**Stand-on folding electric cargo trike**

**Who and why**
- City parks, depot and building services carry tools and parcels between sites too close for a van.
- They buy by public tender, so wear parts must come from the open trade, not from one source.

**Load and ride**
- Rider up to 120 kg, standing; goods up to 50 kg in one 600 × 400 mm Euro crate.
- The rider may pull or push the handlebar with 200 N per hand.
- 25 km/h; 60 V drive, 800 W rated; 40 km per charge.
- Short ramps of 6 % fully laden.
- Fully laden braking of 2.5 m/s²; two independent brakes.
- Turns round between walls 4.5 m apart.
- Standing surface no higher than 160 mm.
- Handlebar height adjustable by 80 mm.

**Size and storage**
- Ready to ride: up to 1,600 mm long and 700 mm wide.
- Folded, with the goods carrier off and the handlebar down: up to 750 mm deep, standing unaided.
- Up to 85 kg without load, for two people to lift.
- No single wrong action may fold it under a rider.

**Energy**
- Battery comes out without tools; full charge within 5 hours.

**Surroundings**
- Outdoors all year: rain, kerbs, salted roads.
- Headlight, tail lamp, side reflectors and a place for a stick-on number plate.
- Must accept the fleet's seat post, which has an M16 threaded end.

**Volume and maker**
- 200 a year.
- The maker is a small light-vehicle works with machining, plastics, sheet-metal, finishing, printing and welding shops. Outside suppliers cover forgings, mouldings, extrusions, castings, springs, rubber, electronics and cycle parts.

# The design

**Where the crate goes**

A single steered front wheel with the crate behind the rider needs about 430 mm of wheel, 600 of deck and 600 of crate: 1,630 mm, over the limit. Crosswise the crate would fit, but it would ride out of the rider's sight, on the part that has to fold. I put the crate over a two-wheeled front axle instead. The platform stands 430 mm high, level with the tops of the tyres, so crate and wheels share the same length. The driven rear wheel is only 264 mm across, because the same 15 N·m pushes with 15/0.132 = 114 N there, but with 70 N at a 430 mm wheel.

**Steering inside 700 mm**

With a kingpin at each wheel, a tyre turned by 32° reaches 215 × sin 32° − 33 × (1 − cos 32°) = 109 mm further inward. That leaves about 280 mm between the tyres, where the frame is 436 mm wide and the battery 386 mm long. So the whole front unit turns on one central kingpin, 60 mm ahead of the axle for trail. At 32°, where the stops stand, the outer tyre runs on a radius of about 2.1 m.

The kingpin runs in two 32006 taper roller bearings. The head tube is welded through an 80 × 50 × 2.5 mm cross beam and bored afterwards, since welding would distort finished seats.

**Leaning a standing rider**

On a rigid deck the rider's weight stays over the middle in a bend. I hang the deck on a lengthwise shaft under the axle and tie a lever on that shaft to the front frame with a link. The lever stands 56 mm ahead of the kingpin and its ball 222 mm above the shaft, so full lock gives asin(56/222 × tan 32°) = 9° of lean. That moves a body centred 1 m above the shaft 160 mm inward.

The link also works backwards: a leaning rider steers. That upsets the steering with 1,180 N × 1 m × 0.25² = 74 N·m per radian. Two opposed 25 N/mm springs on 55 mm arms return about 150, and their preload adds a little. Dampers inside the springs calm it.

At full lock, with the rider 120 mm to the inside, the link pushes with about 1.9 kN, 37° out of the lever's plane. That is about 400 MPa where the lever is 22 × 15 mm, so it is cut from tempered 42CrMo4 plate.

**The moment through the neck**

Two hands pull with 400 N, 1.05 m above the fold hinge: 420 N·m. I size the neck for 500.
- Kingpin and lean shaft are plain 30 mm 42CrMo4 bars: 500,000/2,650 = 190 MPa. Each is pressed in and cross pinned, with no weld or shoulder where it bends.
- Each head bearing takes 500/0.083 = 6 kN.
- The deck's spine, 50 × 40 × 3 mm S355, sees about 85 MPa in its plain section.

**A fold that needs two hands**

Folding only the handlebar would leave the deck at full length. The deck therefore hinges up by 99° behind the front axle. A pawl 36 mm from the 16 mm hinge pin holds 500/0.036 = 14 kN. Its 4° wedge face drives the knuckle against a stop screw and takes out the play.

One pawl could be released by one mistake. A second catch lies beside it, and each has its own cable and hand lever under the deck, out of reach of feet. With only the pawl drawn, the frame settles 3° onto the catch. A sensor keeps the drive dead unless the pawl is home.

**Drive, battery and brakes**

At 25 km/h the rear wheel turns at 52.6 rad/s, so 15 N·m is 790 W. A direct hub motor does this with no chain or gearbox. A 6 % ramp at 240 kg, with 1.5 % for rolling, asks 177 N or 23 N·m, against a peak of 30.

The battery has 16 × 7 cells of 3.7 V and 2.9 Ah: 1,200 Wh, or 30 Wh/km over 40 km. It stands crosswise behind the axle and plugs in downward.

One lever works both front calipers at one pressure, so braking doesn't steer. 150 N on it gives 79 N·m per wheel: 2 × 79/0.215 = 735 N, or 3 m/s². The other lever works the rear disc on its own circuit.

**Front wheels**

With one wheel carrying the whole front load of about 1.6 kN, the 15 mm journal of the stub axle sees 1,600 × 47/331 = 227 MPa. It is 42CrMo4.

**Making 200 a year**

This volume doesn't pay for press tools, so the frames are sawn tube and laser-cut plate, welded. Large covers are vacuum formed in 3 mm ABS, which asks for draft and round corners. The tail lamp's pod and the plate carrier are printed in PA12. The handlebar's head and the battery caps are moulded, for their ribs, bosses and seats, though their moulds will be slow to pay back at this volume. Wheel centres are sand cast and screwed into rolled rims.

Tyres, 6202, 6003 and 32006 bearings, six-bolt discs, 22.2 mm grips and levers, rod ends and dampers are trade sizes, as a tender buyer needs.

**Cables across the moving joints**

The motor cable and rear hose lie in a bight beside the kingpin, follow the lean housing in clips and pass close to the fold axis. The handlebar's leads and hoses run inside its uprights; a loop in each side cover takes up the 108 mm slide.

**Assembly and service**

Weld, bore, ream and coat the frames. Fit the steering, then the deck with its motor wheel, the handlebar, side covers, front wheels and electrics, and last the battery and basket. The battery lifts out by hand once the basket is off and the lid unlocked. Calipers are centred with shims.

**Check against the brief**

- Length and width: met, within 1,440 and 630 mm, of 1,600 and 700.
- Folded depth: met. It is 513 mm along the frame, and about 640 of the allowed 750 on the floor, because it leans back on its horns. Its balance there is to be worked out and tested.
- Mass: met. It is specified at 68 kg; my sum of the groups is nearer 73, of 85, so it must be weighed.
- Crate size: met, the basket is 615 × 408 mm inside, for 600 × 400.
- Rider, goods and handlebar loads: the pieces worked out above hold by calculation, at up to 400 MPa in tempered 42CrMo4, which yields at about 750, and 85 in S355. Kerb shocks are left out, and the stub axle's shoulder is drawn sharp: it needs a radius, and both need a sum before release. The rest of the frame, and fatigue, are to be tested.
- Speed and power: 25 km/h takes 53 of the nominal 60 V, at about 1 V per rad/s; whether the rest covers the resistance of winding and cables isn't shown, so that must be measured. With the battery nearly empty, at 48 V, 25 km/h is missed: even unloaded, the motor reaches only about 23. It needs a winding with fewer turns, unless the buyer, still to be asked, accepts that.
- Ramp: torque met; heating to be tested. Steadily it climbs only about 3 %.
- Range: to be tested.
- Charging: 20.3 Ah at 6 A is 3.4 hours plus the taper; to be tested.
- Braking: met by calculation, 3 m/s² against 2.5 from the front pair alone; the rear brake is independent of it.
- Turning: met, about 4.3 m of 4.5.
- Standing surface: met, 140 mm, or 141 over the studs, of 160.
- Handlebar: met, 90 mm for 80.
- Folding safety: either lever alone leaves the other's tooth holding, but whether the catch bears a rider's drop of 3° onto it isn't shown, and must be worked out before release.
- Tool-free battery: met, by plunger, key and hand.
- Seat post, lights, reflectors and plate: provided; road approval to be tested.
- Rain, salt and kerbs: to be tested.
- Wear parts: met for the running gear; missed for the battery, which is our own pack, though its 18650 cells are a trade size. Does the buyer accept it if the pack's drawings and parts list come with the tender, so that any battery maker can rebuild a worn one in its old case and caps?

Weak spots, of which I accept only the last:
- The track is narrow and lean follows steering, not speed. With a stiff, upright rider I expect tipping at about 0.2 g, so bends are taken slowly. A gyro chip on the controller board reads the turning rate, and the controller slows the trike once rate × speed passes 0.15 g, as in long bends; this is to be worked out and tested with an empty basket, which tips sooner. It comes too late for a swerve: at 25 km/h, 0.2 g is reached on a radius of 6.94²/1.96 = 25 m, with the bar only 0.95/25 = 0.04 rad, or 2°, over. Unless a stiff rider gets through one upright, the lean must follow speed as well, at the cost of a new linkage. Until then a safe swerve at full speed is missed. The model below has no such linkage, and stays unreleased until that swerve is passed and the lock named next is in.
- Stepping on 120 mm off centre turns the steering by about 13°, and by more than 20° if the body leans along. The parking catch on the front brake lever has to be set first. That mustn't hang on memory: the crank needs a lock that sets itself at standstill and opens by itself before the trike moves off, with a hand release for pushing, and that can't drop in on the move. What drives it, and what holds it out if the power fails on the move, is still to be worked out. The model has no such lock, so safe stepping on is missed.
- From about 33° of steering on, the rider's weight outdoes the springs: at 35° it would be 88 N·m against 78. So the stops stand at 32°, where the springs still win by 74 to 71, but with too little to spare: 120 kg centred 1.05 m above the shaft make 71 × 1.05 = 75 N·m, and win. The springs must become stronger, or the stops stand closer within the 4.5 m turn, and a tall rider of 120 kg must still try it.
- The lean lever has no room to be wider. Its 400 MPa returns at every full lock, so its fatigue life must be worked out, and the plate made thicker if that falls short.
- Basket edges and sawn tubes are deburred by hand.

design.py (build123d, millimetres) builds the pieces and their assembly, and ends with product, the parts list, where each made piece names the folder of its shop programs. Its other words: bodies: what moves as one, the first standing still; joins: how the copies of a body hold; joints: a tree, each at 0 in the pose drawn; stops: copies that meet at the end of a range; loops: pins that close a linkage; couples: gears, screws, belts and cables; rolls: how it runs on the floor; springs: their two ends; cables: drawn only; order: each copy with the way it comes from, and how far; show: about six seconds of the product at work; along: threaded on before the wire is fixed; carries: the load of its use; yearly: how many are made in a year; spec: the ratings, loads, sizes and flows of such a product; drives: what moves each axis; tools: tool points with their payload. Part 1 of 6:

FILE: design.py
"""Stand-on folding electric cargo trike. x runs rearward from the front axle, -y is the left side, z is up."""
import math
from collections import namedtuple
from functools import cache

from build123d import *


# A hole: mouth, direction, size, full depth, "tap" or "ream", and its lead-in chamfer. Tapped holes are given by their major diameter, fine ones with their pitch.
Drill = namedtuple("Drill", "at along d depth kind pitch lead", defaults=[None, None, 0])
PITCH = {3: 0.5, 4: 0.7, 5: 0.8, 6: 1.0, 8: 1.25, 10: 1.5, 12: 1.75, 16: 2.0}
SEAT_FIT = 0.02  # bearing seats are so much under the outer ring
CENTRE_DEPTH = 2.5  # of the 60 degree centre holes for the tailstock
EDGE_BREAK = 0.3  # on cut edges that a hand meets; it is left out of the solids
CLEAR = {3: 3.4, 4: 4.5, 5: 5.5, 6: 6.6, 8: 9.0, 10: 11.0}
RIVET_NUT, CLINCH_HOLE, VENT_D = (7, 11), 6.4, 4  # hole and length of an M5 rivet nut; hole of an M5 clinch nut; vent of a tube that is welded shut
M6_WASHER = (6.4, 12, 1.6)
SIDES = (-1, 1)
PX, NX, PY, NY, PZ, NZ = (1, 0, 0), (-1, 0, 0), (0, 1, 0), (0, -1, 0), (0, 0, 1), (0, 0, -1)


def sin(degrees):
    return math.sin(math.radians(degrees))


def cos(degrees):
    return math.cos(math.radians(degrees))


def tan(degrees):
    return math.tan(math.radians(degrees))


def polar(radius, degrees, centre=(0, 0)):
    return centre[0] + radius * cos(degrees), centre[1] + radius * sin(degrees)


# ---- Axes
WHEEL_R, WHEEL_Y, TYRE_W = 215, 282, 66
WHEELBASE, REAR_R, REAR_W = 950, 132, 75
STEER_X, STEER_RANGE = -60, 32  # the whole front unit turns on a kingpin ahead of its axle, which gives 60 of trail
LEAN_Z = 145
FOLD_X, FOLD_RANGE, FOLD_SPARE = 228, 99, 1  # the stop lies 1 degree beyond the folded place, so that the catch always drops in
GUIDE_TOP, GUIDE_RAKE, BAR_TRAVEL = (120, 849), 34, 108  # 108 along the tubes is 90 in height
PLATFORM_Z, PLATFORM_SLOPE = 430, 6
PLATFORM = Pos(0, 0, PLATFORM_Z) * Rot(0, PLATFORM_SLOPE, 0)
GUIDE_WAY = Vector(sin(GUIDE_RAKE), 0, cos(GUIDE_RAKE))
GUIDE_ACROSS = Vector(cos(GUIDE_RAKE), 0, -sin(GUIDE_RAKE))

# ---- Covers
WALL, PAINT = 3, 0.08  # PAINT: the powder coat that the cheeks lie on
CHEEK_FRONT_R, CHEEK_FRONT_CENTRE = 1000, (838, WHEEL_R)
CHEEK_ROWS = [(385, -66, 131, 68), (450, -46, 123, 68), (515, -23, 122, 67), (580, 2, 122, 64), (645, 27, 122, 60),
              (710, 53, 122, 56), (775, 78, 122, 53), (840, 108, 140, 50), (905, 158, 190, 49)]  # height, crease, rear edge, depth of the ridge
STANDOFF_L, SIDE_T, TRAY_T = 45, 2, 1.5
CHEEK_PANEL, CHEEK_FOOT = STANDOFF_L - SIDE_T + WALL, 388
ARCH_CENTRE, ARCH_R, ARCH_DRAFT = (-35, 185), 250, 32
CHEEK_SCREWS = [(-118, 410), (-100, 410)]
REFLECTOR_AT, REFLECTOR_D = (52, 521), 60
NOSE_X, NOSE_HALF, NOSE_FACE, NOSE_EDGE = -146, 218, STANDOFF_L - TRAY_T + WALL, 12
NOSE_PROFILE = [(168, -12), (176, 71, 14), (252, 71, 14), (260, NOSE_FACE, 5), (352, NOSE_FACE, 70), (392, 32, 14), (397, -12)]  # height, depth, radius
NOSE_SCREWS = [(y, z) for y in (-170, 170) for z in (280, 330)]
GUARD_R, GUARD_W, GUARD_FROM, GUARD_HALF, GUARD_ANGLE = 238, 92, 188, 92, 23  # it ends level with the axle, and so swings over a shoe at full lock
GUARD_SCREWS = [(200, -60), (200, 60)]
DOME_CENTRE, DOME_R, DOME_HIGH = (938, 124), 172, 216
DOME_PROFILE = [(0, 102), (62, 93, 14), (76, 79, 14), (122, 68, 14), (136, 55, 14), (DOME_R, 36, 26), (DOME_R, 0)]  # radius, half width
DOME_FLANGE = [(752, 50, 30), (792, 118, 30), (955, 118, 60), (1110, 58, 40), (1138, 20, 24)]
DOME_KICK = (960, 10)  # where the flange starts to rise toward the tail, and by how many degrees
DOME_SCREWS = [(x, side * 106) for x in (808, 890) for side in SIDES]
TAIL_POD = [(974, 300), (964, 392, 34), (990, 436, 34), (1058, 426, 20), (1058, 345, 20), (1036, 280)]
TAIL_W, TAIL_LAMP_Z, TAIL_LAMP_SIZE, TAIL_LAMP_L = 74, 385, (38, 22), 25
TAIL_PEAK, TAIL_PEAK_W = [(1040, 427), (1084, 412, 4), (1084, 402, 3), (1040, 402)], 48  # shades the tail lamp
TAIL_BLADE = [(1052, 350), (1118, 230, 5), (1101, 219, 5), (1026, 300)]
TAIL_SCREW_ANGLES, TAIL_CABLE_ANGLE = (58, 73), 66
PRINT_WALL = 2.5
HEAD_ROWS = [(0, 22, (8, 7), (8, 7)), (27, 43, (22, 19), (11, 10)), (54, 55, (32, 29), (14, 13)), (81, 61, (41, 37), (20, 19)), (108, 65, (49, 44), (32, 31)), (135, 68, (54, 47), (49, 42)),
             (162, 67, (53, 46), (56, 46)), (189, 63, (47, 42), (50, 42)), (216, 47, (30, 27), (30, 27))]  # along the seam, half width, then height and corner radius of cowl and shell
HEAD, HEAD_SEAM, HEAD_WALL, HEAD_DRAFT = Pos(50, 0, 1239) * Rot(0, -2.6, 0), 0.6, 2.5, 3
HEAD_EDGE_R, HEAD_FILLET = 3, HEAD_WALL / 2  # round the end walls; in the corners inside, and at the roots of ribs and bosses
HEAD_SCREWS, HEAD_SCREW_GRIP = [(95, 29), (195, 19.5)], 32.5  # along the seam, and the height of the boss over it
HEAD_RIBS = {1: (131, (0,)), -1: (163, (-14, 14))}  # cowl and shell grip the bridge between these
BAR_NOTCH = (171, 29, 38)  # along the seam, half width, depth
DISPLAY_AT, DISPLAY_TILT, DISPLAY_SIZE = (224, 0, 1287), 12, (44, 64, 9)
LAMP_X, LAMP_Z, LAMP_D, LAMP_L = 72, 1175, 68, 84

# ---- Front frame: all of it lies behind the covers
SIDE_IN = 216
SIDE_OUT = SIDE_IN + SIDE_T
FLOOR_Z, SILL_Z = 200, (180, 196)  # the side plates' lower edge steps up behind the axle, where the neck swings under it
AXLE_D, AXLE_WALL = 30, 2
BEAM_W, BEAM_H, BEAM_WALL, BEAM_Z = 80, 50, 2.5, 255
RAIL, RAIL_WALL, RAIL_FROM, RAIL_TO = 20, 2, -192, 178
CROSS_RAIL_X = (-158, 2, 168)
GUIDE_D, GUIDE_WALL, GUIDE_BORE, GUIDE_LOW, GUIDE_PROUD = 27, 2.5, 22.3, -301, 16  # precision tube EN 10305, reamed after welding like a seat tube: the upright has 0.1 of play from end to end
GUIDE_MOUTHS = [Drill((0, 0, z), way, GUIDE_BORE, 2, lead=0.5) for z, way in ((0, PZ), (GUIDE_PROUD - GUIDE_LOW, NZ))]
GUIDE_SLIT = (30, 4)  # the clamp closes the guide's two tongues on the upright
BLOCK, BLOCK_L, BLOCK_AT = 8, 30, (-30, -281)
GUIDE_Y = SIDE_OUT + BLOCK + GUIDE_D / 2
POST, POST_WALL, POST_X, POST_FOOT = 25, 2, 98, 225
POST_L = GUIDE_TOP[1] + (POST_X - GUIDE_TOP[0] - GUIDE_D / 2 / cos(GUIDE_RAKE)) / tan(GUIDE_RAKE) - POST_FOOT
LOOM_IN_Z, LOOM_OUT_Z, LOOM_HOLE = 495, 298, 16
POST_HOLES = [Drill((LOOM_IN_Z - POST_FOOT, -POST / 2, 0), PY, LOOM_HOLE, 4), Drill((LOOM_OUT_Z - POST_FOOT, 0, POST / 2), NZ, LOOM_HOLE, POST)]
AXLE_VENT = [Drill((0, AXLE_D / 2, SIDE_OUT), NY, VENT_D, AXLE_WALL + 1)]
KEEPER_FROM, KEEPER_L = -130, 305
NOSE_PLATE_Z = (262, 348)
TRAY_FRONT, TRAY_REAR, TRAY_H, BAY_L = 16, 155, 120, 88  # the battery stands in the bay between the tray's wall and the divider
DIVIDER_X, DIVIDER_T, DIVIDER_H, DIVIDER_HALF, DIVIDER_FOOT, FOOT_FROM = TRAY_FRONT + TRAY_T + BAY_L, 3, 165, 170, 34, 55
FOOT_SCREWS, FOOT_TIES = [(side * y, 24) for side in SIDES for y in (105, 155)], [(side * 75, 26) for side in SIDES]
TIE_HOLE, CABLE_TIE_AT, HOSE_TIE_AT, FLOOR_PORT, PORT_D = 6.5, (30, 50), (81, 150), (132, -25), 20
IS_RADII, IS_PITCH, IS_ANGLE = (49.7, 87.3), 51, 58  # IS 2000 front brake mount for a 160 disc: two M6
IS_SPREAD = math.degrees(math.acos((IS_RADII[0] ** 2 + IS_RADII[1] ** 2 - IS_PITCH ** 2) / (2 * IS_RADII[0] * IS_RADII[1])))
IS_HOLES = [polar(IS_RADII[0], IS_ANGLE), polar(IS_RADII[1], IS_ANGLE + IS_SPREAD)]
MOUNT_W, MOUNT_T, BRAKE_SHIM = 20, 3, (6, 12, 1)  # the mounts are faced from the stub axles after welding; shims then centre each caliper to 0.1, by up to 1 either way
CALIPER_Y = SIDE_OUT + MOUNT_T + BRAKE_SHIM[2]
PLUNGER_AT, PLUNGER_PLAY, OUT_STOP = (150, 35), 2, (150, 40)  # the plunger drops in again and stops the basket 150 out, in a slot 40 long
LID_PIVOT, LID_OPEN, LID_T, LID_REAR, LID_HALF, LID_TAIL, LID_UNDER = (-181.2, -10), 100, 2, 178, 195.2, 22, 6
LID_EAR = (14, 10)  # the top reaches past the rod at both sides, so that the tails are held at their root
LID_HOLES = [Drill((0, side * LID_HALF, 0), (0, -side, 0), 6.3, LID_T + 1) for side in SIDES]
LOCK_AT, PANEL_HOLE = (143, 70), 16.2  # the lid's lock hooks under the rear cross rail; lock, key switch and charging inlet are M16
SIDE_RAIL_HOLES = [Drill((LID_PIVOT[0] - RAIL_FROM, -RAIL / 2, 0), PY, 6.3, RAIL)]
LAMP_Y, GLOVEBOX_SCREW_Y, PANEL_SCREW_Y = 165, 120, 165
CROSS_RAIL_HOLES = [*(Drill((SIDE_IN + side * LAMP_Y, -RAIL / 2, 0), PY, RIVET_NUT[0], RAIL) for side in SIDES),
                    *(Drill((SIDE_IN + side * GLOVEBOX_SCREW_Y, 0, RAIL / 2), NZ, RIVET_NUT[0], 4) for side in SIDES)]
GLOVEBOX_HALF, GLOVEBOX_DEPTH = 190, 30
PANEL_H, PANEL_T, PANEL_HALF, KEY_AT, INLET_AT = 190, 2, 212, (-185, -110), (185, -60)

# ---- Steering and lean: two plain ground shafts, each pressed in and cross pinned
# A pull of 400 N on the handlebar with the rider aboard bends both with 500 N m: 190 MPa, with no shoulder or weld there.
# That is 6 kN on each head bearing (static rating 44 kN), 50 MPa in the kingpin's socket and 3 MPa in the lean bushes.
SHAFT_D, SHAFT_PRESS, SHAFT_PIN, SHAFT_PIN_AT, LEAD_IN = 30, 0.05, (10, 45), 16, 0.8
PIVOT_BEARING = (SHAFT_D, 55, 17, 40)  # 32006: bore, outside, width, inner ring
HEAD_D, HEAD_L, HEAD_WAIST = 64, 100, 49
SHIM_T, ARM_T, SQUARE, END_WASHER_T = 2, 15, 20, 4
SQUARE_SHAFT, SQUARE_L = SQUARE - 0.04, ARM_T - 0.5
YOKE_HALF, YOKE_FRONT, YOKE_REAR, YOKE_TOP, KINGPIN_DEPTH = 25, -44, 212, 65, 44  # from where the two axes cross
LEAN_BUSH = (SHAFT_D, 38, 30, 46, 4)  # ISO 2795: bore, outside, length, flange, its thickness
LEAN_JOURNAL, LEAN_END_PLAY = SHAFT_D - 0.04, 0.4  # the journal runs free in bushes that close as they are pressed in
BUSH_GAP, CLIP_AT = LEAN_BUSH[4] + LEAN_END_PLAY / 2, [(100, 15), (175, 15)]
YOKE_BORES = [Drill((x, 0, 0), way, d, depth, lead=lead) for x, way in ((YOKE_FRONT, PX), (YOKE_REAR, NX))
              for d, depth, lead in ((SHAFT_D + 2, (YOKE_REAR - YOKE_FRONT) / 2 + 1, 0), (LEAN_BUSH[1], LEAN_BUSH[2] - 3, LEAD_IN))]
KINGPIN_SOCKET = Drill((0, YOKE_TOP, 0), NY, SHAFT_D - SHAFT_PRESS, KINGPIN_DEPTH, lead=LEAD_IN)
YOKE_HOLES = [Drill((0, YOKE_TOP - KINGPIN_DEPTH + SHAFT_PIN_AT, YOKE_HALF), NZ, SHAFT_PIN[0], 2 * YOKE_HALF),
              *(Drill((x, y, -side * YOKE_HALF), (0, 0, side), 5, 8, "tap") for side in (-1, 1) for x, y in CLIP_AT)]
HEAD_Z = LEAN_Z + YOKE_TOP + SHIM_T
HEAD_OUTSIDE = [(HEAD_D - 2, 0), (HEAD_D, 1), (HEAD_D, HEAD_L - 1), (HEAD_D - 2, HEAD_L)]
KINGPIN_FOOT, CRANK_Z = LEAN_Z + YOKE_TOP - KINGPIN_DEPTH, HEAD_Z + HEAD_L + SHIM_T
KINGPIN_L = CRANK_Z - 0.5 + SQUARE_L - KINGPIN_FOOT
PIVOT_SPACER = (SHAFT_D + 0.2, 36, HEAD_L - 2 * PIVOT_BEARING[2])  # faced to suit each pair of bearings, for 0.02 of preload
PIVOT_SHIM = (SHAFT_D + 0.2, 38, SHIM_T)
END_WASHER = (10.5, 34, END_WASHER_T)
CRANK_HALF, CRANK_TIP, CRANK_PIN_AT, CRANK_PIN_D = 25, 66, (54, 12), 14
CRANK_HOLES = [Drill((CRANK_PIN_AT[0], side * CRANK_PIN_AT[1], ARM_T), NZ, CRANK_PIN_D, ARM_T, "ream") for side in SIDES]
POST_D, STOP_R = 20, 58  # the crank meets the bare posts, so no load steers past the lock; they bear 140 N m at 160 MPa
STOP_ANGLE = STEER_RANGE + math.degrees(math.asin((CRANK_HALF + POST_D / 2) / STOP_R))
# Two opposed struts, each a coil spring of 25 N/mm on a damper, centre the steering with 165 N m a radian and 74 N m at full lock (800 MPa in the shot-peened wire).
# Through the link, a rider of 120 kg upsets it with 74 N m a radian, and with less than the springs give up to 33 degrees. The dampers give 17 N m s a radian: a kerb under one wheel turns it by 3 degrees.
# For stepping on, the right lever's parking catch locks both front wheels, and with them steering and lean.
STRUT_Z, SPRING_POST_AT, SPRING_D, SPRING_WIRE, SPRING_COILS, SPRING_PRELOAD = 352, (STEER_X - 16, 195), 40, 6, 13, 33
DAMPER_EYE, DAMPER_D, DAMPER_NECK, DAMPER_L, DAMPER_ROD, DAMPER_STROKE = (12, 20, 11), 25, 14, 122, (8, 128), 70  # eye: bore, outside, width; the lengths run from the eyes
SEAT_NUT_AT, SEAT_NUT, ROD_SEAT = 16, (38, 7), 18  # the spring lies between the rod's seat and a locknut on the body
EYE_CLIP, PEG_D = (11.5, 1.1, 1), DAMPER_EYE[0] - 0.05  # DIN 471: groove, its width, the ring's
POST_LOW = BEAM_Z - BEAM_H / 2 - 3
STOP_POST_L = CRANK_Z + ARM_T - POST_LOW
STOP_POST = [(POST_D - 2, 0), (POST_D, 1), (POST_D, STOP_POST_L - 1), (POST_D - 2, STOP_POST_L)]
PEG_LOW, PEG_GROOVE = STRUT_Z - DAMPER_EYE[2] / 2, STRUT_Z + DAMPER_EYE[2] / 2 + 0.2


def eye_peg(d, foot):
    """The top of a post of diameter d that stands at the height foot: it carries a damper's eye, under a circlip."""
    low, groove, top = PEG_LOW - foot, PEG_GROOVE - foot, PEG_GROOVE + EYE_CLIP[1] - foot
    return [(d, low), (PEG_D, low), (PEG_D, groove), (EYE_CLIP[0], groove), (EYE_CLIP[0], top), (PEG_D, top), (PEG_D, top + 2), (PEG_D - 1, top + 2.5)]


SPRING_POST = [*STOP_POST[:2], *eye_peg(POST_D, POST_LOW)]
CRANK_PIN = [(CRANK_PIN_D - 1, 1 - ARM_T), (CRANK_PIN_D + 0.03, 1.5 - ARM_T), (CRANK_PIN_D + 0.03, 0), (POST_D, 0), *eye_peg(POST_D, CRANK_Z + ARM_T)]
LEVER_X = STEER_X + YOKE_FRONT - BUSH_GAP - ARM_T / 2
BALL_H, BALL_W, BALL_D = 222, 12, 16  # sin(lean) = 55.5 / 222 x tan(steering): 9 degrees at full lock
BALL_SPACER_L, BALL_BORE = 4, 8.2
BALL_SPACER = [(12.5, 0), (10.4, BALL_SPACER_L)]  # tapers to the ball, so that the rod end has its whole 14 degrees
BALL_SEAT = BALL_W / 2 + BALL_SPACER_L
LEVER_L = BALL_H - BALL_SEAT
LEVER_HOLES = [Drill((0, LEVER_L, ARM_T / 2), NY, 8, 18, "tap")]
LINK_POST_AT = (STEER_X - BEAM_W / 2 - POST_D / 2, 185)  # on the beam's front face, nearly abreast of the lever: left and right bends lean alike
LEVER_BALL, FRAME_BALL = Vector(LEVER_X, 0, LEAN_Z + BALL_H), Vector(*LINK_POST_AT, LEAN_Z + BALL_H)
LINK_POST_L = LEAN_Z + LEVER_L - POST_LOW
LINK_POST = [*STOP_POST[:2], (POST_D, LINK_POST_L - 3), (14, LINK_POST_L)]
LINK_POST_HOLES = [Drill((0, 0, LINK_POST_L), NZ, 8, 18, "tap")]
ROD_END_L, LINK_THREAD = 36, 12
LINK_L = round((FRAME_BALL - LEVER_BALL).length - 2 * ROD_END_L + 2 * LINK_THREAD)
STOP_AT = polar(STOP_R, STOP_ANGLE, (STEER_X, 0))
BEAM_HOLES = [Drill((SIDE_IN + side * y, STEER_X - x, BEAM_H / 2), NZ, POST_D + 0.3, BEAM_H) for side in SIDES for x, y in (STOP_AT, SPRING_POST_AT)]

# ---- Fold and latch, in side view from the hinge
# The pawl wedges the knuckle against the stop screw, so the hinge has no play; 500 N m are 14 kN and 100 MPa on its face.
# Pawl and safety catch lie under a hood, and each is drawn by a cable from its own hand lever under the deck, where no foot reaches.
# With the right lever squeezed the frame settles 3 degrees onto the catch, and folds only with the left one too. Folded, the levers stand at the back, 550 high.
# The folded slot takes the catch alone, so the sensor sees the pawl at home only when the frame is locked for riding.
KNUCKLE_R, KNUCKLE_W, KNUCKLE_NECK, SOCKET_DEPTH = 40, 45.5, 24, 55
KNUCKLE_FRONT = STEER_X + YOKE_REAR + BUSH_GAP - FOLD_X
LEAN_SHAFT_FOOT = FOLD_X + KNUCKLE_FRONT + SOCKET_DEPTH
LEAN_SHAFT_L = LEAN_SHAFT_FOOT - LEVER_X - ARM_T / 2 + SQUARE_L
HINGE_PIN_D = 16
HINGE_BUSH = (HINGE_PIN_D, 20, 20, 24, 2)  # stock flanged bush: bore, outside, length, flange, its thickness
DOWEL_D, DOWEL_R, DOWEL_ANGLE = 8, 24, 270
KNUCKLE_SOCKET = Drill((KNUCKLE_FRONT, 0, KNUCKLE_W / 2), PX, SHAFT_D - SHAFT_PRESS, SOCKET_DEPTH, lead=LEAD_IN)
KNUCKLE_PINS = [((KNUCKLE_FRONT + SOCKET_DEPTH - SHAFT_PIN_AT, 0), SHAFT_PIN[0]), (polar(DOWEL_R, DOWEL_ANGLE), DOWEL_D)]
LATCH_R, LATCH_ANGLE, WEDGE, SETTLE = 36, 15, 4, 3
PAWL_L, PAWL_T, PAWL_HUB, PAWL_SWING, PAWL_TOOTH, CATCH_TOOTH, SLOT_DEPTH = 42, 20, 14, 15, 13, 10, 5
PAWL_PIVOT = polar(PAWL_L, LATCH_ANGLE - 90, polar(LATCH_R, LATCH_ANGLE))  # square to the pawl's face, so that the load doesn't turn it
LATCH_FACE = Pos(*polar(LATCH_R, LATCH_ANGLE)) * Rot(0, 0, LATCH_ANGLE + WEDGE)  # x runs outward along the wall that the pawl bears on
CATCH_FACE = LATCH_FACE * Pos(-SLOT_DEPTH, -2) * Rot(0, 0, -SETTLE)  # the same for the catch, from its nose
KNUCKLE_SLOTS = [(LATCH_FACE * Pos(-SLOT_DEPTH, 0), PAWL_TOOTH + 3), (Rot(0, 0, FOLD_RANGE) * CATCH_FACE * Pos(0, 0.5), CATCH_TOOTH + 1)]  # from the floor's upper corner; width
BLOCK_ANGLE, BLOCK_OFFSET, LATCH_BLOCK, LATCH_SPRING_AT, LATCH_POCKET = 40, 4, (23, 48, 20), 39, 11  # the block from and to, along its face from the pivot; its thickness
LATCH_BED, PAWL_BACK = (Pos(*PAWL_PIVOT) * Rot(0, 0, angle) * Pos(0, -BLOCK_OFFSET) for angle in (BLOCK_ANGLE, BLOCK_ANGLE + PAWL_SWING))
PAWL_Y, SENSOR_AT = 14.5, (47, 22)
PAWL_SPACER = (HINGE_PIN_D + 0.5, 24, 2 * PAWL_Y - PAWL_T - 0.4)
LATCH_SPRING, LATCH_COILS, LATCH_PRELOAD = (12, 1.4, 28), 8, 8  # outside, wire, fitted length
PAWL_SEAT = LATCH_SPRING[2] - LATCH_POCKET  # heights over the block, along the spring; the cable's wire runs through the spring to its nipple in the pawl
NIPPLE_AT, NIPPLE_D, WIRE_HOLE, FERRULE = PAWL_SEAT + 12, 6, 3, (6, 5)
PAWL_HOLES = [Drill((*PAWL_PIVOT, PAWL_T), NZ, HINGE_PIN_D + 0.05, PAWL_T, "ream"),
              *(Drill(tuple((LATCH_BED * Pos(LATCH_SPRING_AT, start, PAWL_T / 2)).position), (*polar(1, BLOCK_ANGLE + math.copysign(90, end - start)), 0), d, abs(end - start))
                for d, start, end in ((LATCH_SPRING[0] + 2, 7, PAWL_SEAT), (NIPPLE_D, NIPPLE_AT + 22, NIPPLE_AT), (WIRE_HOLE, PAWL_SEAT, NIPPLE_AT + 1)))]
HINGE_CHEEK_T, HINGE_CHEEK_R, HINGE_CHEEK_LOW, HORN_L, CHEEK_LAP = 6, 38, -54, 98, 218  # folded, the trike stands on the cheeks' horns, tilted back 10 degrees
STOP_BAR, STOP_SCREW_X = (30, 12), -58

# ---- Deck
DECK_TOP, TREAD_T, TREAD_R, TREAD_SKIRT = 140, 3, 3, 18
TUBE, TUBE_WALL = 30, 2
SPINE_W, SPINE_H, SPINE_WALL = 50, 40, 3  # 480 N m at the neck are 115 MPa in the hinge cheeks, which run on along the spine, and 85 MPa behind them
TUBE_Z, SPINE_Z = (DECK_TOP - TREAD_T - h / 2 for h in (TUBE, SPINE_H))
DECK_FRONT, DECK_REAR, RAIL_END = 350, 950, 932  # the front edge lies behind all that the tyres sweep
CORNER_Y, CORNER_ANGLE, CORNER_L, DECK_TAPER = 149, 55, 42, 3
FRONT_TUBE_X, SPINE_FROM, MID_TUBE_X, TAIL_TUBE_X, SEAT_X = DECK_FRONT + 10, 331, 785, 915, 715
RAIL_START = polar(CORNER_L, CORNER_ANGLE, (FRONT_TUBE_X, CORNER_Y))
DECK_RAIL_L = (RAIL_END - RAIL_START[0]) / cos(DECK_TAPER)
FORK_IN, FORK_T, FORK_END, FORK_TOP, AXLE_FLATS = 54, 6, 980, 31, 10
REAR_MOUNT = [(22, 22), (62, 22)]  # scooter brake mount for a 120 disc: two M6, 40 apart, ahead of the axle and over it
FORK_HOLES = [Drill((-x, y, FORK_T), NZ, 6, FORK_T, "tap") for x, y in REAR_MOUNT]
HINGE_GRIP = SPINE_W + 2 * HINGE_CHEEK_T


def rail_y(x):
    """Middle of a deck rail at x."""
    return RAIL_START[1] - (x - RAIL_START[0]) * tan(DECK_TAPER)


RAIL_INSET = TUBE / 2 / cos(DECK_TAPER)
# The mid tube is as deep as the spine and closes its end; the fork arms close its own. So the rear wheel's moment passes from wall to wall
MID_TUBE_L, FORK_PROUD = 2 * FORK_IN, 3
SIDE_TUBE_L, TAIL_TUBE_L = (rail_y(x) - RAIL_INSET - FORK_IN - FORK_T for x in (MID_TUBE_X, TAIL_TUBE_X))
DECK_CABLE_Y, MID_CABLE_Y, HINGE_CABLE_Y, RAIL_SCREW_AT, FRONT_SCREW_Y, BUSH_HOLE, SOCKET_HOLE = 118, 85, 48, (45, 280, 520), 80, 16, 14
# The fold's two hand levers lie inside the rails, and are squeezed toward them: 55 N with nobody aboard
RELEASE_AT, RELEASE_PIVOT, RELEASE_CRANK, RELEASE_PULL, RELEASE_STOP, RELEASE_FOOT, RELEASE_SCREWS, SPINE_PORT_X = 235, 12, 26, 23, -26, 4, (-54, -35), 470
RELEASE_HOLES = [Drill((RELEASE_AT + x, -TUBE / 2, 0), PY, RIVET_NUT[0], TUBE_WALL + 2) for x in RELEASE_SCREWS]
SPINE_HOLES = [Drill((SEAT_X - SPINE_FROM, 0, SPINE_H / 2), NZ, 25, SPINE_H), Drill((SPINE_PORT_X - SPINE_FROM, -SPINE_W / 2, 0), PY, PORT_D, SPINE_W)]
FRONT_TUBE_L = CORNER_Y - HINGE_GRIP / 2
FRONT_TUBE_HOLES = [Drill((FRONT_SCREW_Y - HINGE_GRIP / 2, 0, TUBE / 2), NZ, RIVET_NUT[0], TUBE), Drill((HINGE_CABLE_Y - HINGE_GRIP / 2, -TUBE / 2, 0), PY, BUSH_HOLE, TUBE)]
DECK_RAIL_HOLES = [Drill((x, 0, TUBE / 2), NZ, RIVET_NUT[0], TUBE) for x in RAIL_SCREW_AT] + RELEASE_HOLES
MID_TUBE_HOLES = [Drill((MID_TUBE_L / 2, TUBE / 2, 0), NY, VENT_D, SPINE_WALL + 1)]  # vents into the spine
SIDE_TUBE_HOLES = [Drill((MID_CABLE_Y - FORK_IN - FORK_T, -TUBE / 2, 0), PY, BUSH_HOLE, TUBE)]
TAIL_TUBE_HOLES = [Drill((DECK_CABLE_Y - FORK_IN - FORK_T, TUBE / 2, 0), NY, SOCKET_HOLE, TUBE)]
TREAD_SCREWS = [(x, side * y) for side in SIDES for x, y in ((FRONT_TUBE_X, FRONT_SCREW_Y), *(polar(s, -DECK_TAPER, RAIL_START) for s in RAIL_SCREW_AT))]
TREAD_HOLES = [(TREAD_SCREWS, 6), (DOME_SCREWS, CLINCH_HOLE), ([(SEAT_X, 0)], 27)]
WHEEL_NOTCH = (804, 84)
# The tread's front edge is folded up to stop the toes, and its middle runs on as a hood over the latch
TOE_LIP, TOE_LIP_TO, RELIEF = 28, 135, (3, 8)
HOOD_FRONT, HOOD_HALF, HOOD_H, HOOD_SLOPE = 270, HINGE_GRIP / 2, 41, 45
HOOD_FOOT = DECK_FRONT - (TREAD_R + TREAD_T) * tan(HOOD_SLOPE / 2)
STUD, STUD_PITCH = (20, 3, 1.2), 34  # chequer pattern: length, width, height
SEAT_SOCKET = [(23.8, 0), (24.8, 0.5), (24.8, SPINE_H + 8.5), (23.8, SPINE_H + 9)]  # takes the seat post's M16 end
LATCH_HOLES = [Drill((LATCH_SPRING_AT, y, SPINE_W / 2 + side * PAWL_Y), way, d, depth) for side in SIDES
               for y, way, d, depth in ((0, NY, LATCH_SPRING[0] + 1.2, LATCH_POCKET), (0, NY, WIRE_HOLE, LATCH_BLOCK[2]), (-LATCH_BLOCK[2], PY, *FERRULE))]  # for spring, wire and housing
STOP_BAR_HOLES = [Drill((0, STOP_BAR[1] / 2, SPINE_W / 2), NY, 10, STOP_BAR[1], "tap")]
HINGE_PIN = [(22, -5), (24, -4), (24, 0), (HINGE_PIN_D - 0.04, 0), (HINGE_PIN_D - 0.04, HINGE_GRIP - 1), (HINGE_PIN_D - 1.04, HINGE_GRIP - 0.5), (12, HINGE_GRIP - 0.5), (12, HINGE_GRIP + 19), (10, HINGE_GRIP + 20)]

# ---- Front wheel, along its axle from the middle of the tyre outward
BEAD_R, RIM_R, RIM_HALF, RIM_FLANGE = 152.5, 161, 24, 3.5  # ETRTO 305 bead seat
WELL_R, WELL_HALF, RIM_IN, VALVE_Z = 146, 11, 143, 3  # the bead lies in the well while the tyre is levered over the flange
RIM_SIDE = [(RIM_IN, WELL_HALF + 1.5), (BEAD_R - RIM_FLANGE, WELL_HALF + 5.5), (BEAD_R - RIM_FLANGE, RIM_HALF), (RIM_R, RIM_HALF), (RIM_R, RIM_HALF - RIM_FLANGE),
            (BEAD_R, RIM_HALF - RIM_FLANGE), (BEAD_R, WELL_HALF + 3.5), (WELL_R, WELL_HALF)]
RIM_SECTION = [*RIM_SIDE, *((r, -z) for r, z in reversed(RIM_SIDE))]
SPOKES, SPOKE_W, SPOKE_DEPTH, SPOKE_Z, VALVE_ANGLE = 15, 10, 16, 6, 24
RING_IN, RING_OUT, RING_FROM, BOSS_R = 134.5, RIM_IN - 0.1, -12, 52
HUB_D, HUB_FROM, HUB_TO = 56, -47, 24
CAP_GROOVE = (36.2, HUB_TO - 6.5, HUB_TO - 3.5)  # the hub cap snaps into it
WHEEL_BEARING, OUTER_BEARING_Z, HUB_WAIST = (15, 35, 11, 21.4), 0, 30  # 6202
SPOKE_ANGLES = [VALVE_ANGLE + 360 / SPOKES * (k + 0.5) for k in range(SPOKES)]
RIM_SCREW_ANGLES = SPOKE_ANGLES[1::3]
DISC_D, REAR_DISC_D, DISC_T, DISC_PCD, PAD_GAP = 160, 120, 2, 44, 0.3  # six-bolt disc mount
DISC_SCREWS = [polar(DISC_PCD / 2, 60 * k) for k in range(6)]
RIM_HOLES = [*(Drill((*polar(WELL_R, a), SPOKE_Z), (*polar(-1, a), 0), CLEAR[5], 3.5) for a in RIM_SCREW_ANGLES),
             Drill((*polar(WELL_R, VALVE_ANGLE), VALVE_Z), (*polar(-1, VALVE_ANGLE), 0), 8.5, 3.5, "ream")]
CENTRE_HOLES = [*(Drill((*polar(RIM_IN, a), SPOKE_Z), (*polar(-1, a), 0), 5, 11, "tap") for a in RIM_SCREW_ANGLES),
                Drill((*polar(RIM_IN, VALVE_ANGLE), VALVE_Z), (*polar(-1, VALVE_ANGLE), 0), 9, 12), *(Drill((x, y, HUB_FROM), PZ, 5, 10, "tap") for x, y in DISC_SCREWS)]
WHEEL_SPACER = (15.2, 20, OUTER_BEARING_Z - HUB_FROM - WHEEL_BEARING[2])
WHEEL_COLLAR = (12.2, 21, 4)  # spreads the nut's 12 kN over the inner ring's whole face: 90 MPa
STUB_ROOT, NUT_Z = SIDE_OUT - WHEEL_Y, OUTER_BEARING_Z + WHEEL_BEARING[2]
STUB_AXLE = [(23.8, STUB_ROOT - 30), (25.8, STUB_ROOT - 29), (25.8, STUB_ROOT), (AXLE_D, STUB_ROOT), (AXLE_D, STUB_ROOT + 6), (21, STUB_ROOT + 10.5), (21, HUB_FROM), (15, HUB_FROM),
             (15, NUT_Z - 1), (14, NUT_Z - 0.5), (12, NUT_Z - 0.5), (12, NUT_Z + 19), (10, NUT_Z + 20)]

# ---- Hub motor, along its axle from the middle of the tyre
MOTOR_BEARING, MOTOR_SEAL, MOTOR_HALF = (17, 35, 10, 22.8), (17, 28, 7), 30  # 6003
STATOR_D, STATOR_BORE, STATOR_W, TEETH, WINDING_HALF = 130, 84, 40, 27, 25
MAGNET_BORE, MAGNET_RING_D, MAGNET_W, POLES = 131.4, 145, 48, 30  # the magnets reach 4 past the stator, up to the Hall sensors
REAR_BEAD_D, REAR_FLANGE_D, COVER_D, COVER_PCD, COVER_T = 165, 182, 164, 155, 4  # 6.5 inch bead seat
CARRIER_FROM, CARRIER_TO, CARRIER_BORE, KEY_SIZE = -22, 8, 20, (6, 6, 20)
CARRIER_D, KEY_FLOOR, KEYWAY_TO = STATOR_BORE + 0.09, CARRIER_BORE / 2 - 3.5, CARRIER_BORE / 2 + 2.8  # DIN 6885
CARRIER_OUTSIDE = [(90, CARRIER_FROM), (90, -STATOR_W / 2), (CARRIER_D, -STATOR_W / 2), (CARRIER_D, CARRIER_TO - 2), (CARRIER_D - 1.5, CARRIER_TO)]  # the core is pressed down to the flange
CARRIER_INSIDE = [(CARRIER_BORE, CARRIER_FROM), (CARRIER_BORE, CARRIER_TO - 0.5), (CARRIER_BORE + 1, CARRIER_TO)]
CARRIER_WINDOW = (27.5, 17, 70)  # radius, width, degrees
AXLE_END = FORK_IN + FORK_T + 21
CARRIER_SEAT, MOTOR_JOURNAL, CIRCLIP = CARRIER_BORE + 0.05, MOTOR_BEARING[0] + 0.01, (19, 1.3, 1.2)  # DIN 471: groove, its width, the ring's
MOTOR_AXLE = [(12, -AXLE_END), (14, 1 - AXLE_END), (14, -FORK_IN), (16, -FORK_IN), (MOTOR_JOURNAL, 1.5 - FORK_IN), (MOTOR_JOURNAL, -MOTOR_HALF), (19, -MOTOR_HALF), (CARRIER_SEAT, 1.5 - MOTOR_HALF),
              (CARRIER_SEAT, CARRIER_TO), (22.5, CARRIER_TO), (22.5, MOTOR_HALF), (MOTOR_JOURNAL, MOTOR_HALF), (MOTOR_JOURNAL, FORK_IN - 1.5), (16, FORK_IN), (14, FORK_IN), (14, AXLE_END - 1), (12, AXLE_END)]
AXLE_BORE, AXLE_BORE_END, AXLE_PITCH = 7, 24, 1.5
AXLE_HOLES = [Drill((-12, 0, AXLE_BORE_END - 8), (cos(45), 0, sin(45)), 8, 17)]
MOTOR_RIM_OUTSIDE = [(REAR_FLANGE_D - 2, -MOTOR_HALF), (REAR_FLANGE_D, 1 - MOTOR_HALF), (REAR_FLANGE_D, 4 - MOTOR_HALF), (REAR_BEAD_D, 4 - MOTOR_HALF),
                     (REAR_BEAD_D, MOTOR_HALF - 4), (REAR_FLANGE_D, MOTOR_HALF - 4), (REAR_FLANGE_D, MOTOR_HALF - 1), (REAR_FLANGE_D - 2, MOTOR_HALF)]
RIM_BORE_D, CORD, GLAND = MAGNET_RING_D + 0.1, 1.5, 2.1  # each cover squeezes an O-ring by 18% into the bore's chamfer
SPIGOT = MOTOR_HALF - MAGNET_W / 2 - 0.1  # the covers' spigots place the magnet ring while its glue sets
MOTOR_RIM_BORE = [(RIM_BORE_D + 2 * GLAND, -MOTOR_HALF), (RIM_BORE_D, GLAND - MOTOR_HALF), (RIM_BORE_D, MOTOR_HALF - GLAND), (RIM_BORE_D + 2 * GLAND, MOTOR_HALF)]
COVER_SCREWS = [polar(COVER_PCD / 2, 30 + 60 * k) for k in range(6)]
MOTOR_RIM_HOLES = [Drill((x, y, side * MOTOR_HALF), (0, 0, -side), 4, 10, "tap") for side in SIDES for x, y in COVER_SCREWS]
COVER_HUB = MOTOR_BEARING[2] + 1 + MOTOR_SEAL[2]
COVER_HOLES = [Drill((x, y, COVER_T), NZ, CLEAR[4], COVER_T) for x, y in COVER_SCREWS]
COVER_TAPS = [Drill((x, y, COVER_HUB), NZ, 5, 9.5, "tap") for x, y in DISC_SCREWS]  # the right cover carries the brake disc
COVER_OUTSIDE = [(MAGNET_RING_D - 1, -SPIGOT), (MAGNET_RING_D, 0.5 - SPIGOT), (MAGNET_RING_D, 0), (COVER_D, 0), (COVER_D, COVER_T - 0.5), (COVER_D - 1, COVER_T),
                 (HUB_D + 14, COVER_T), (HUB_D, COVER_T + 7), (HUB_D, COVER_HUB - 1), (HUB_D - 2, COVER_HUB)]
COVER_INSIDE = [(MAGNET_RING_D - 5, -SPIGOT), (MAGNET_RING_D - 5, 0), (36, 0), (35 - SEAT_FIT, 0.5), (35 - SEAT_FIT, MOTOR_BEARING[2]), (28, MOTOR_BEARING[2]), (28, COVER_HUB - 0.5), (29, COVER_HUB)]
HALL_RADII, HALL_HALF_ANGLE, HALL_T = (44, 68.5), 32, 1.0
HALL_PEGS, HALL_PEG_D = [polar(54, side * 26) for side in SIDES], 2  # on the winding's former: they clock the board to the teeth
TAB_WASHER_T, TAB_AT, TAB_W = 2, 18, 4.5
TAB_L = TAB_WASHER_T + FORK_T  # the tab ends flush with the fork arm, clear of the disc's screws

# ---- Handlebar
BAR_D, BAR_WALL, BAR_BEND_R, BAR_FOOT, BAR_PIN, BAR_PIN_D = 22.2, 2, 50, -176, 15, 5  # 22.2 is the standard size for grips and levers
BAR_RISE, BAR_NECK, BAR_NECK_RAKE, BAR_TILT, BAR_SWEEP = 282, 90, 15, 36, 29
BAR_BASE = Vector(GUIDE_TOP[0], -GUIDE_Y, GUIDE_TOP[1])
BAR_KNEE = BAR_BASE + GUIDE_WAY * BAR_RISE
BAR_CORNER = BAR_KNEE + Vector(sin(BAR_NECK_RAKE), 0, cos(BAR_NECK_RAKE)) * BAR_NECK
BAR_FORWARD, BAR_UP = Vector(-cos(BAR_TILT), 0, sin(BAR_TILT)), Vector(sin(BAR_TILT), 0, cos(BAR_TILT))
BAR_APEX = Vector(BAR_CORNER.X, 0, BAR_CORNER.Z) + BAR_FORWARD * GUIDE_Y * tan(BAR_SWEEP)
BAR_OUT = {side: Vector(0, side * cos(BAR_SWEEP), 0) - BAR_FORWARD * sin(BAR_SWEEP) for side in SIDES}
BAR_END, BAR_BOLT, BRIDGE_L, BRIDGE_T = 18, 38, 54, 32  # from the apex along each arm
PERCH_AT, PERCH_L, POD_L, GRIP_L, GRIP_D, LEAD_HOLE = 78, 17, 22, 110, 32, 6
PERCH_LEAD_AT, POD_LEAD_AT = PERCH_AT + PERCH_L / 2, PERCH_AT + PERCH_L + POD_L / 2
BAR_PATH = [BAR_BASE + GUIDE_WAY * BAR_FOOT, BAR_KNEE, BAR_CORNER, BAR_APEX + BAR_OUT[-1] * BAR_END]
LEVER_WAY = {side: (Vector(-4, 0, -1) - out * out.dot(Vector(-4, 0, -1))).normalized() for side, out in BAR_OUT.items()}
BAR_HOLES = [Drill(tuple(BAR_PATH[0] + GUIDE_WAY * BAR_PIN - GUIDE_ACROSS * BAR_D / 2), tuple(GUIDE_ACROSS), BAR_PIN_D, BAR_D),
             Drill(tuple(BAR_APEX + BAR_OUT[-1] * BAR_BOLT + BAR_UP * BAR_D / 2), tuple(-BAR_UP), 6.3, BAR_D),
             *(Drill(tuple(BAR_APEX + BAR_OUT[-1] * at + LEVER_WAY[-1] * BAR_D / 2), tuple(-LEVER_WAY[-1]), LEAD_HOLE, 6) for at in (PERCH_LEAD_AT, POD_LEAD_AT))]
GUIDE_SLOT = (BAR_FOOT + BAR_PIN - BAR_TRAVEL / 2 - GUIDE_LOW, BAR_TRAVEL + BAR_PIN_D, BAR_PIN_D + 1)  # middle, length, width
BRIDGE = Plane(BAR_APEX - BAR_UP * BRIDGE_T / 2, x_dir=BAR_FORWARD, z_dir=BAR_UP).location
BRIDGE_BOLTS = [(-BAR_BOLT * sin(BAR_SWEEP), side * BAR_BOLT * cos(BAR_SWEEP)) for side in SIDES]
BRIDGE_FRONT, BRIDGE_REAR, BRIDGE_WELL = 32, -34, 24
BRIDGE_BORES = [(BRIDGE_BOLTS, 6.3), ([(0, 0)], BRIDGE_WELL)]
EYE_X, EYE_DROP, EYE_BOLT = -22, 52, (65, 18, 9)  # the headlight hangs from the bridge on an eye bolt, DIN 444 M8: length, eye, width
BRIDGE_TAPS = [Drill((EYE_X, 0, 0), PZ, 8, 16, "tap")]
EYE = BRIDGE * Pos(EYE_X, 0, -EYE_DROP)
LAMP_PIVOT, LAMP_FORK = (EYE.position.X, EYE.position.Z), 19
BRIDGE_SOCKETS = [Drill((-BRIDGE_L * sin(BAR_SWEEP), side * BRIDGE_L * cos(BAR_SWEEP), BRIDGE_T / 2), (sin(BAR_SWEEP), -side * cos(BAR_SWEEP), 0), d, depth, lead=lead)
                  for side in SIDES for d, depth, lead in ((BAR_D + 0.2, BRIDGE_L - BAR_END, LEAD_IN), (18, BRIDGE_L - 4, 0))]
HOSE_LANE = 5.6  # each brake hose runs straight on into the other arm, ahead of its bolt
BRIDGE_HOSES = [Drill((*polar(24, side * (90 - BAR_SWEEP), polar(HOSE_LANE, -side * BAR_SWEEP)), BRIDGE_T / 2), (*polar(-1, side * (90 - BAR_SWEEP)), 0), 11, 22) for side in SIDES]
CLAMP_SIZE, CLAMP_CORNER, CLAMP_OFFSET, CLAMP_SLIT, CLAMP_SCREW_X, CLAMP_LIP = (63, 47, 18), 10, -11.5, 2, -21, 24  # the lip lies on the guide's end, clear of the upright
# The screw's 8 kN press each tongue on the upright with 9 kN: 2 kN of grip a side, where a pull of 400 N on the bar asks 112 N.
CLAMP_HOLES = [Drill((CLAMP_SCREW_X, -CLAMP_SIZE[1] / 2, CLAMP_SIZE[2] / 2), PY, 11, 10), Drill((CLAMP_SCREW_X, -CLAMP_SIZE[1] / 2, CLAMP_SIZE[2] / 2), PY, CLEAR[6], CLAMP_SIZE[1] / 2),
               Drill((CLAMP_SCREW_X, CLAMP_SIZE[1] / 2, CLAMP_SIZE[2] / 2), NY, 6, CLAMP_SIZE[1] / 2, "tap")]

# ---- Basket and its load
BASKET_L, BASKET_W, BASKET_H, BASKET_T, BASKET_X = 615, 408, 81, 1.2, 7  # inside: takes a 400 x 600 Euro crate
BASKET_LIFT, BASKET_RIB, BASKET_RIBS, BASKET_RIB_PITCH = 4, (370, 10, 4), 8, 72  # the ribbed floor sags by 1.2 under 50 kg, and the runners hold it 4.5 over the lid's lock
BASKET_RELIEF, BASKET_SEAM = 7, 0.2  # the walls meet at their inner corners and are welded there; the reliefs under the seams drain it
HOOP_D, HOOP_WALL, HOOP_R, HOOP_PROUD = 8, 1.5, 16, 2  # the rim: two hoops of tube, welded round the walls' top edge
BASKET_SLOT, BASKET_SLOTS, BASKET_SLOT_PITCH = (14, 50), 9, 42
RUNNER_W, RUNNER_FROM, RUNNER_TO = 10, KEEPER_FROM - BLOCK_L - 2, RAIL_TO - BLOCK_L  # a block on the right one's front end meets the keeper if the basket is turned round
CASE_FRONT, CASE_SIZE, TOOL_CASE_SIZE = -297, (345, 170, 325), (255, 380, 320)

# ---- Battery, 16 cells in series and 7 in parallel
CELL_PITCH, SERIES, PARALLEL, CELL_D, CELL_L = 19.5, 16, 7, 18.4, 65
PACK_X, PACK_Z, PACK_SECTION, PACK_WALL, PACK_TUBE_L = DIVIDER_X - BAY_L / 2, 297, (80, 160), 2, 342
CAP_L, CAP_SKIRT, CAP_PROUD, CAP_DRAFT, CAP_SCREW_X, CAP_LEDGE, CAP_GASKET_W = 22, 12, 3, 0.6, 14, 1.2, 3
PACK_HALF = PACK_TUBE_L / 2 + CAP_L
CELLS = [((i - (SERIES - 1) / 2) * CELL_PITCH, (j - (PARALLEL - 1) / 2) * CELL_PITCH) for i in range(SERIES) for j in range(PARALLEL)]
HOLDER_SIZE, HOLDER_BORE, LANE, LANE_FLOOR, STRIP_T = (317, 155.4, 8), CELL_D + 0.05, 8, -0.3, 0.2
PEG_H = PACK_SECTION[0] / 2 - PACK_WALL - CELL_L / 2 - 0.2
HANDLE_PITCH, PLUG_SIZE, GUIDE_PINS = 128, (40, 12, 20), [(-15, 5), (15, 7)]  # place and size of the plug's two unlike guide pins
PACK_HOLES = [*(Drill((x, side * CAP_SCREW_X, up * PACK_SECTION[1] / 2), (0, 0, -up), 3.3, 4) for x in (CAP_SKIRT / 2, PACK_TUBE_L - CAP_SKIRT / 2) for side in SIDES for up in SIDES),
              *(Drill((PACK_TUBE_L / 2 + side * HANDLE_PITCH / 2, 0, PACK_SECTION[1] / 2), NZ, 3.3, 4) for side in SIDES)]
CAP_HOLES = [Drill((side * CAP_SCREW_X, up * (PACK_SECTION[1] / 2 + CAP_PROUD), -CAP_SKIRT / 2), (0, -up, 0), CLEAR[4], 3.5) for side in SIDES for up in SIDES]
DOCK_W, DOCK_BACK, DOCK_TOP, DOCK_LEAD_IN, DOCK_FLOOR = 84, 12, 40, 4.5, 2

DOCK_H = PACK_Z - PACK_SECTION[1] / 2 - CAP_PROUD - FLOOR_Z - TRAY_T
DOCK_SCREWS = [(PACK_X + dx, side * (PACK_HALF + 6)) for side in SIDES for dx in (-28, 28)]

# ---- Electrics on the divider: across the vehicle, and up from the tray's floor
CONTROLLER_AT, CONTROLLER_SIZE, CONTROLLER_PLATE_T, CONTROLLER_H = (0, 108), (174, 106), 4, 36
BOARD_SIZE, BOARD_T, BOARD_LIFT = (140, 90), 1.6, 5
BOARD_SCREWS = [(x * 65, y * 40) for x in SIDES for y in SIDES]
PHASE_PADS, SUPPLY_PADS, TERMINAL_HOLE = [(58, -7 - 10.5 * k) for k in range(3)], [(-62, -10), (-62, -27)], 3.2  # M3 screw terminals for the motor's three wires and the supply
CONTROLLER_SCREWS, PLATE_SCREWS = [(x * 81, y * 40) for x in SIDES for y in SIDES], [(x * 81, 0) for x in SIDES]
CONTROLLER_ROOM = (BOARD_SIZE[0] + 4, BOARD_SIZE[1] + 4)
GASKET_W, GASKET_T, GASKET_REBATE, SEAL_SIZE, SEAL_SQUEEZE = 4, 2, 1.4, (129, 8, 6), 2
# All leads leave side by side at the controller's lower edge, between two foam strips: place along the board, diameter.
LEADS = {"plus": (-58, 4.5), "minus": (-50, 4.5), "right loom": (-38, 5.5), "contactor": (-27, 3), "alarm": (-19, 3), "right indicator": (-11, 3), "latch sensor": (-2, 3),
         "tail lamp": (7.5, 4), "left indicator": (15.5, 3), "converter": (23.5, 4), "left loom": (38, 5.5), "motor": (55, 6.4)}
BOXES = {"Converter": ((-124, 110), (50, 74, 30)), "Alarm": ((124, 136), (50, 56, 26)), "Contactor": ((124, 82), (50, 34, 30)), "Fuse holder": ((124, 40), (50, 26, 22))}
BOX_EAR = 10


# ======== Drawing aids

def outline(points, inset=0):
    """A face through (x, y) or (x, y, corner radius), drawn inset inside those lines."""
    corners = [(Vector(p[0], p[1]), p[2] if len(p) > 2 else 0) for p in points]
    if sum(a.cross(b).Z for (a, _), (b, _) in zip(corners, corners[1:] + corners[:1])) < 0:
        corners.reverse()
    turns = []
    for (before, _), (corner, radius), (after, _) in zip(corners[-1:] + corners, corners, corners[1:] + corners[:1]):
        come, go = (corner - before).normalized(), (after - corner).normalized()
        angle = math.atan2(come.cross(go).Z, come.dot(go))
        inward = Vector(PZ).cross(come + go).normalized()
        corner = corner + inward * (inset / math.cos(angle / 2))
        radius = radius and radius - math.copysign(inset, angle)
        reach = radius * abs(math.tan(angle / 2))
        turns.append((corner - come * reach, corner + inward * math.copysign(radius * (1 / math.cos(angle / 2) - 1), angle), corner + go * reach))
    edges = []
    for (start, middle, end), (following, _, _) in zip(turns, turns[1:] + turns[:1]):
        if (end - start).length > 1e-6:
            edges.append(Edge.make_three_point_arc(start, middle, end))
        if (following - end).length > 1e-6:
            edges.append(Edge.make_line(end, following))
    return Face(Wire(edges))


def half_section(outside, inside=None):
    """Half the section of a turned piece, from its (diameter, length) points, in the XZ plane."""
    inside = inside or [(0, outside[0][1]), (0, outside[-1][1])]
    return Plane.XZ * outline([(d / 2, *rest) for d, *rest in [*outside, *reversed(inside)]])


def ring_section(bore, outside, length, start=0):
    return half_section([(outside, start), (outside, start + length)], [(bore, start), (bore, start + length)])


def place(point, z_dir=PZ, x_dir=None):
    return Plane(point, x_dir=x_dir, z_dir=z_dir).location


def block(x, y, z, mode=Mode.ADD):
    """A box between the given pairs of limits."""
    with Locations((min(x), min(y), min(z))):
        Box(abs(x[1] - x[0]), abs(y[1] - y[0]), abs(z[1] - z[0]), align=Align.MIN, mode=mode)


def rod(start, way, d, length, mode=Mode.ADD):
    with Locations(place(start, way)):
        Cylinder(d / 2, length, align=(Align.CENTER, Align.CENTER, Align.MIN), mode=mode)


def cone(start, d, length, mode=Mode.ADD):
    """A moulded pin or boss that widens upward by 1 degree a side."""
    with Locations(start):
        Cone(d / 2, d / 2 + length * tan(1), length, align=(Align.CENTER, Align.CENTER, Align.MIN), mode=mode)


def drill(holes):
    """Cuts the holes; a tapped one runs on at its core size for three pitches."""
    for hole in holes:
        rod(Vector(hole.at) - Vector(hole.along), hole.along, hole.d, hole.depth + 1, Mode.SUBTRACT)
        if hole.lead:
            with Locations(place(hole.at, hole.along)):
                Cone(hole.d / 2 + hole.lead, hole.d / 2, hole.lead, align=(Align.CENTER, Align.CENTER, Align.MIN), mode=Mode.SUBTRACT)
        if hole.kind == "tap":
            pitch = hole.pitch or PITCH[hole.d]
            rod(hole.at, hole.along, hole.d - pitch, hole.depth + 3 * pitch, Mode.SUBTRACT)


def box_section(w, h, wall):
    with BuildSketch(mode=Mode.PRIVATE) as section_:
        RectangleRounded(w, h, 1.5 * wall)
        RectangleRounded(w - 2 * wall, h - 2 * wall, 0.5 * wall, mode=Mode.SUBTRACT)
    return section_.sketch


def box_tube(w, h, wall, length, holes=(), start=0, end=0):
    """A sawn rectangular tube along x, its ends mitred by start and end degrees."""
    with BuildPart() as tube:
        extrude(Plane.YZ.offset(-w) * box_section(w, h, wall), length + 2 * w, dir=PX)
        split(bisect_by=Plane((0, 0, 0), z_dir=(1, -tan(start), 0)))
        split(bisect_by=Plane((length, 0, 0), z_dir=(-1, tan(end), 0)))
        drill(holes)
    return tube.part


def flat_bar(w, h, length):
    with BuildPart() as bar:
        block((0, length), (-w / 2, w / 2), (-h / 2, h / 2))
    return bar.part


def turned(outside, inside=None, holes=()):
    with BuildPart() as piece:
        revolve(half_section(outside, inside), Axis.Z)
        drill(holes)
    return piece.part


def centred(outside):
    """A turned piece with a centre hole in its far end."""
    start, end = outside[0][1], outside[-1][1]
    return turned(outside, [(0, start), (0, end - CENTRE_DEPTH), (2 * CENTRE_DEPTH * tan(30), end)])


def sleeve(bore, outside, length):
    with BuildPart() as piece:
        revolve(ring_section(bore, outside, length), Axis.Z)
    return piece.part


def flange_section(t, r, leg):
    """A bend of inner radius r that starts at the origin along +x, with the sheet from y = 0 to t, and rises to y = leg."""
    with BuildSketch(mode=Mode.PRIVATE) as shape:
        with BuildLine():
            RadiusArc((0, 0), (r + t, r + t), -(r + t))
            Polyline((r + t, r + t), (r + t, leg), (r, leg), (r, r + t))
            RadiusArc((r, r + t), (0, t), r)
            Line((0, t), (0, 0))
        make_face()
    return shape.sketch


def flange(a, b, t, r, leg, down=False):
    """Folds a flange on the edge a to b of a sheet that lies left of it, from z = 0 to t."""
    a, b = Vector(*a), Vector(*b)
    way = (b - a).normalized()
    out = way.cross(Vector(PZ))
    start = Plane(a + Vector(0, 0, t), x_dir=out, z_dir=way) if down else Plane(a, x_dir=out, z_dir=-way)
    extrude(start * flange_section(t, r, leg), (b - a).length, dir=way)


# ======== Covers

def cheek_front(z):
    return CHEEK_FRONT_CENTRE[0] - math.sqrt(CHEEK_FRONT_R ** 2 - (z - CHEEK_FRONT_CENTRE[1]) ** 2)


@cache
def cheek_body(wall=0):
    """The left cheek, or the room in it: x as on the vehicle, y up, z outward from the side plate."""
    sections = []
    for y, crease, rear, ridge in CHEEK_ROWS:
        front = cheek_front(y) + wall * (CHEEK_FRONT_R / (CHEEK_FRONT_CENTRE[0] - cheek_front(y)) - 1)
        rear -= wall * 0.2 * (y > 800)
        shape = outline([(front - 3, -14), (front + 0.22 * ridge, ridge, 0.85 * ridge - 21), (crease - 10, ridge, 16), (crease + 12, CHEEK_PANEL, 14), (rear - 4, CHEEK_PANEL, 10), (rear + 1.3, -14)], wall)
        sections.append(Plane.XZ.offset(-y) * shape)
    with BuildPart() as solid:
        loft(sections)
        with Locations((*ARCH_CENTRE, WALL - wall)):  # wheel arch
            Cone(root := ARCH_R + wall * tan(45 - ARCH_DRAFT / 2), root + 80 * tan(ARCH_DRAFT), 80, align=(Align.CENTER, Align.CENTER, Align.MIN), mode=Mode.SUBTRACT)
    return solid.part


def arch_edge(body):
    return Wire(body.faces().filter_by(GeomType.CONE)[0].edges().filter_by(GeomType.BSPLINE))


def sill_edge(body):
    return Wire(body.faces().filter_by(Axis.Z).sort_by_distance((*CHEEK_SCREWS[0], 0))[0].edges().sort_by(Axis.X)[:1])


def edge_break(edge_of, count, floor):
    """What the hot sheet leaves off an edge of the cheek as it bends over the tool's, above z = floor."""
    path, core, sections = edge_of(cheek_body()), edge_of(cheek_body(WALL)), []
    for k in range(count + 1):
        at, run_out = 0.002 + 0.996 * k / count, 3 * ((k == count) - (k == 0))
        centre = core.closest_points(path @ at)[0]
        way = path @ at - centre
        third = math.degrees(math.acos(WALL / max(way.length, WALL + 0.2))) / 3
        plane = Plane(centre + path % at * run_out + way.normalized() * (WALL / cos(third) - 0.15), x_dir=way, z_dir=path % at)
        sections.append(plane * outline([(0, 0), polar(4.5, -90 - third), (6, -4), (6, 4), polar(4.5, 90 + third)]))
    with BuildPart() as scrap:
        loft(sections)
        split(bisect_by=Plane.XY.offset(floor))
    return scrap.part


def cheek_notch():
    """The way for the post and the brake hose through the wheel arch"""
    ends = [(x, ARCH_CENTRE[1] + math.sqrt((ARCH_R + 21) ** 2 - (x - ARCH_CENTRE[0]) ** 2), 5.5) for x in (POST_X - POST / 2 - 9, POST_X + POST / 2 + 2)]
    return outline([*ends, *((x, CHEEK_FOOT - 20, r) for x, _, r in reversed(ends))])


CHEEK_HOLES = [*(Drill((x, y, WALL), NZ, CLEAR[5], WALL + 1) for x, y in CHEEK_SCREWS), Drill((*REFLECTOR_AT, CHEEK_PANEL), NZ, CLEAR[5], WALL + 1)]
NOSE_HOLES = [Drill((x, y, NOSE_FACE), NZ, CLEAR[5], WALL + 1) for x, y in NOSE_SCREWS]
GUARD_HOLES = [Drill((x, y, GUARD_W), NZ, CLEAR[5], WALL + 1) for x, y in GUARD_SCREWS]
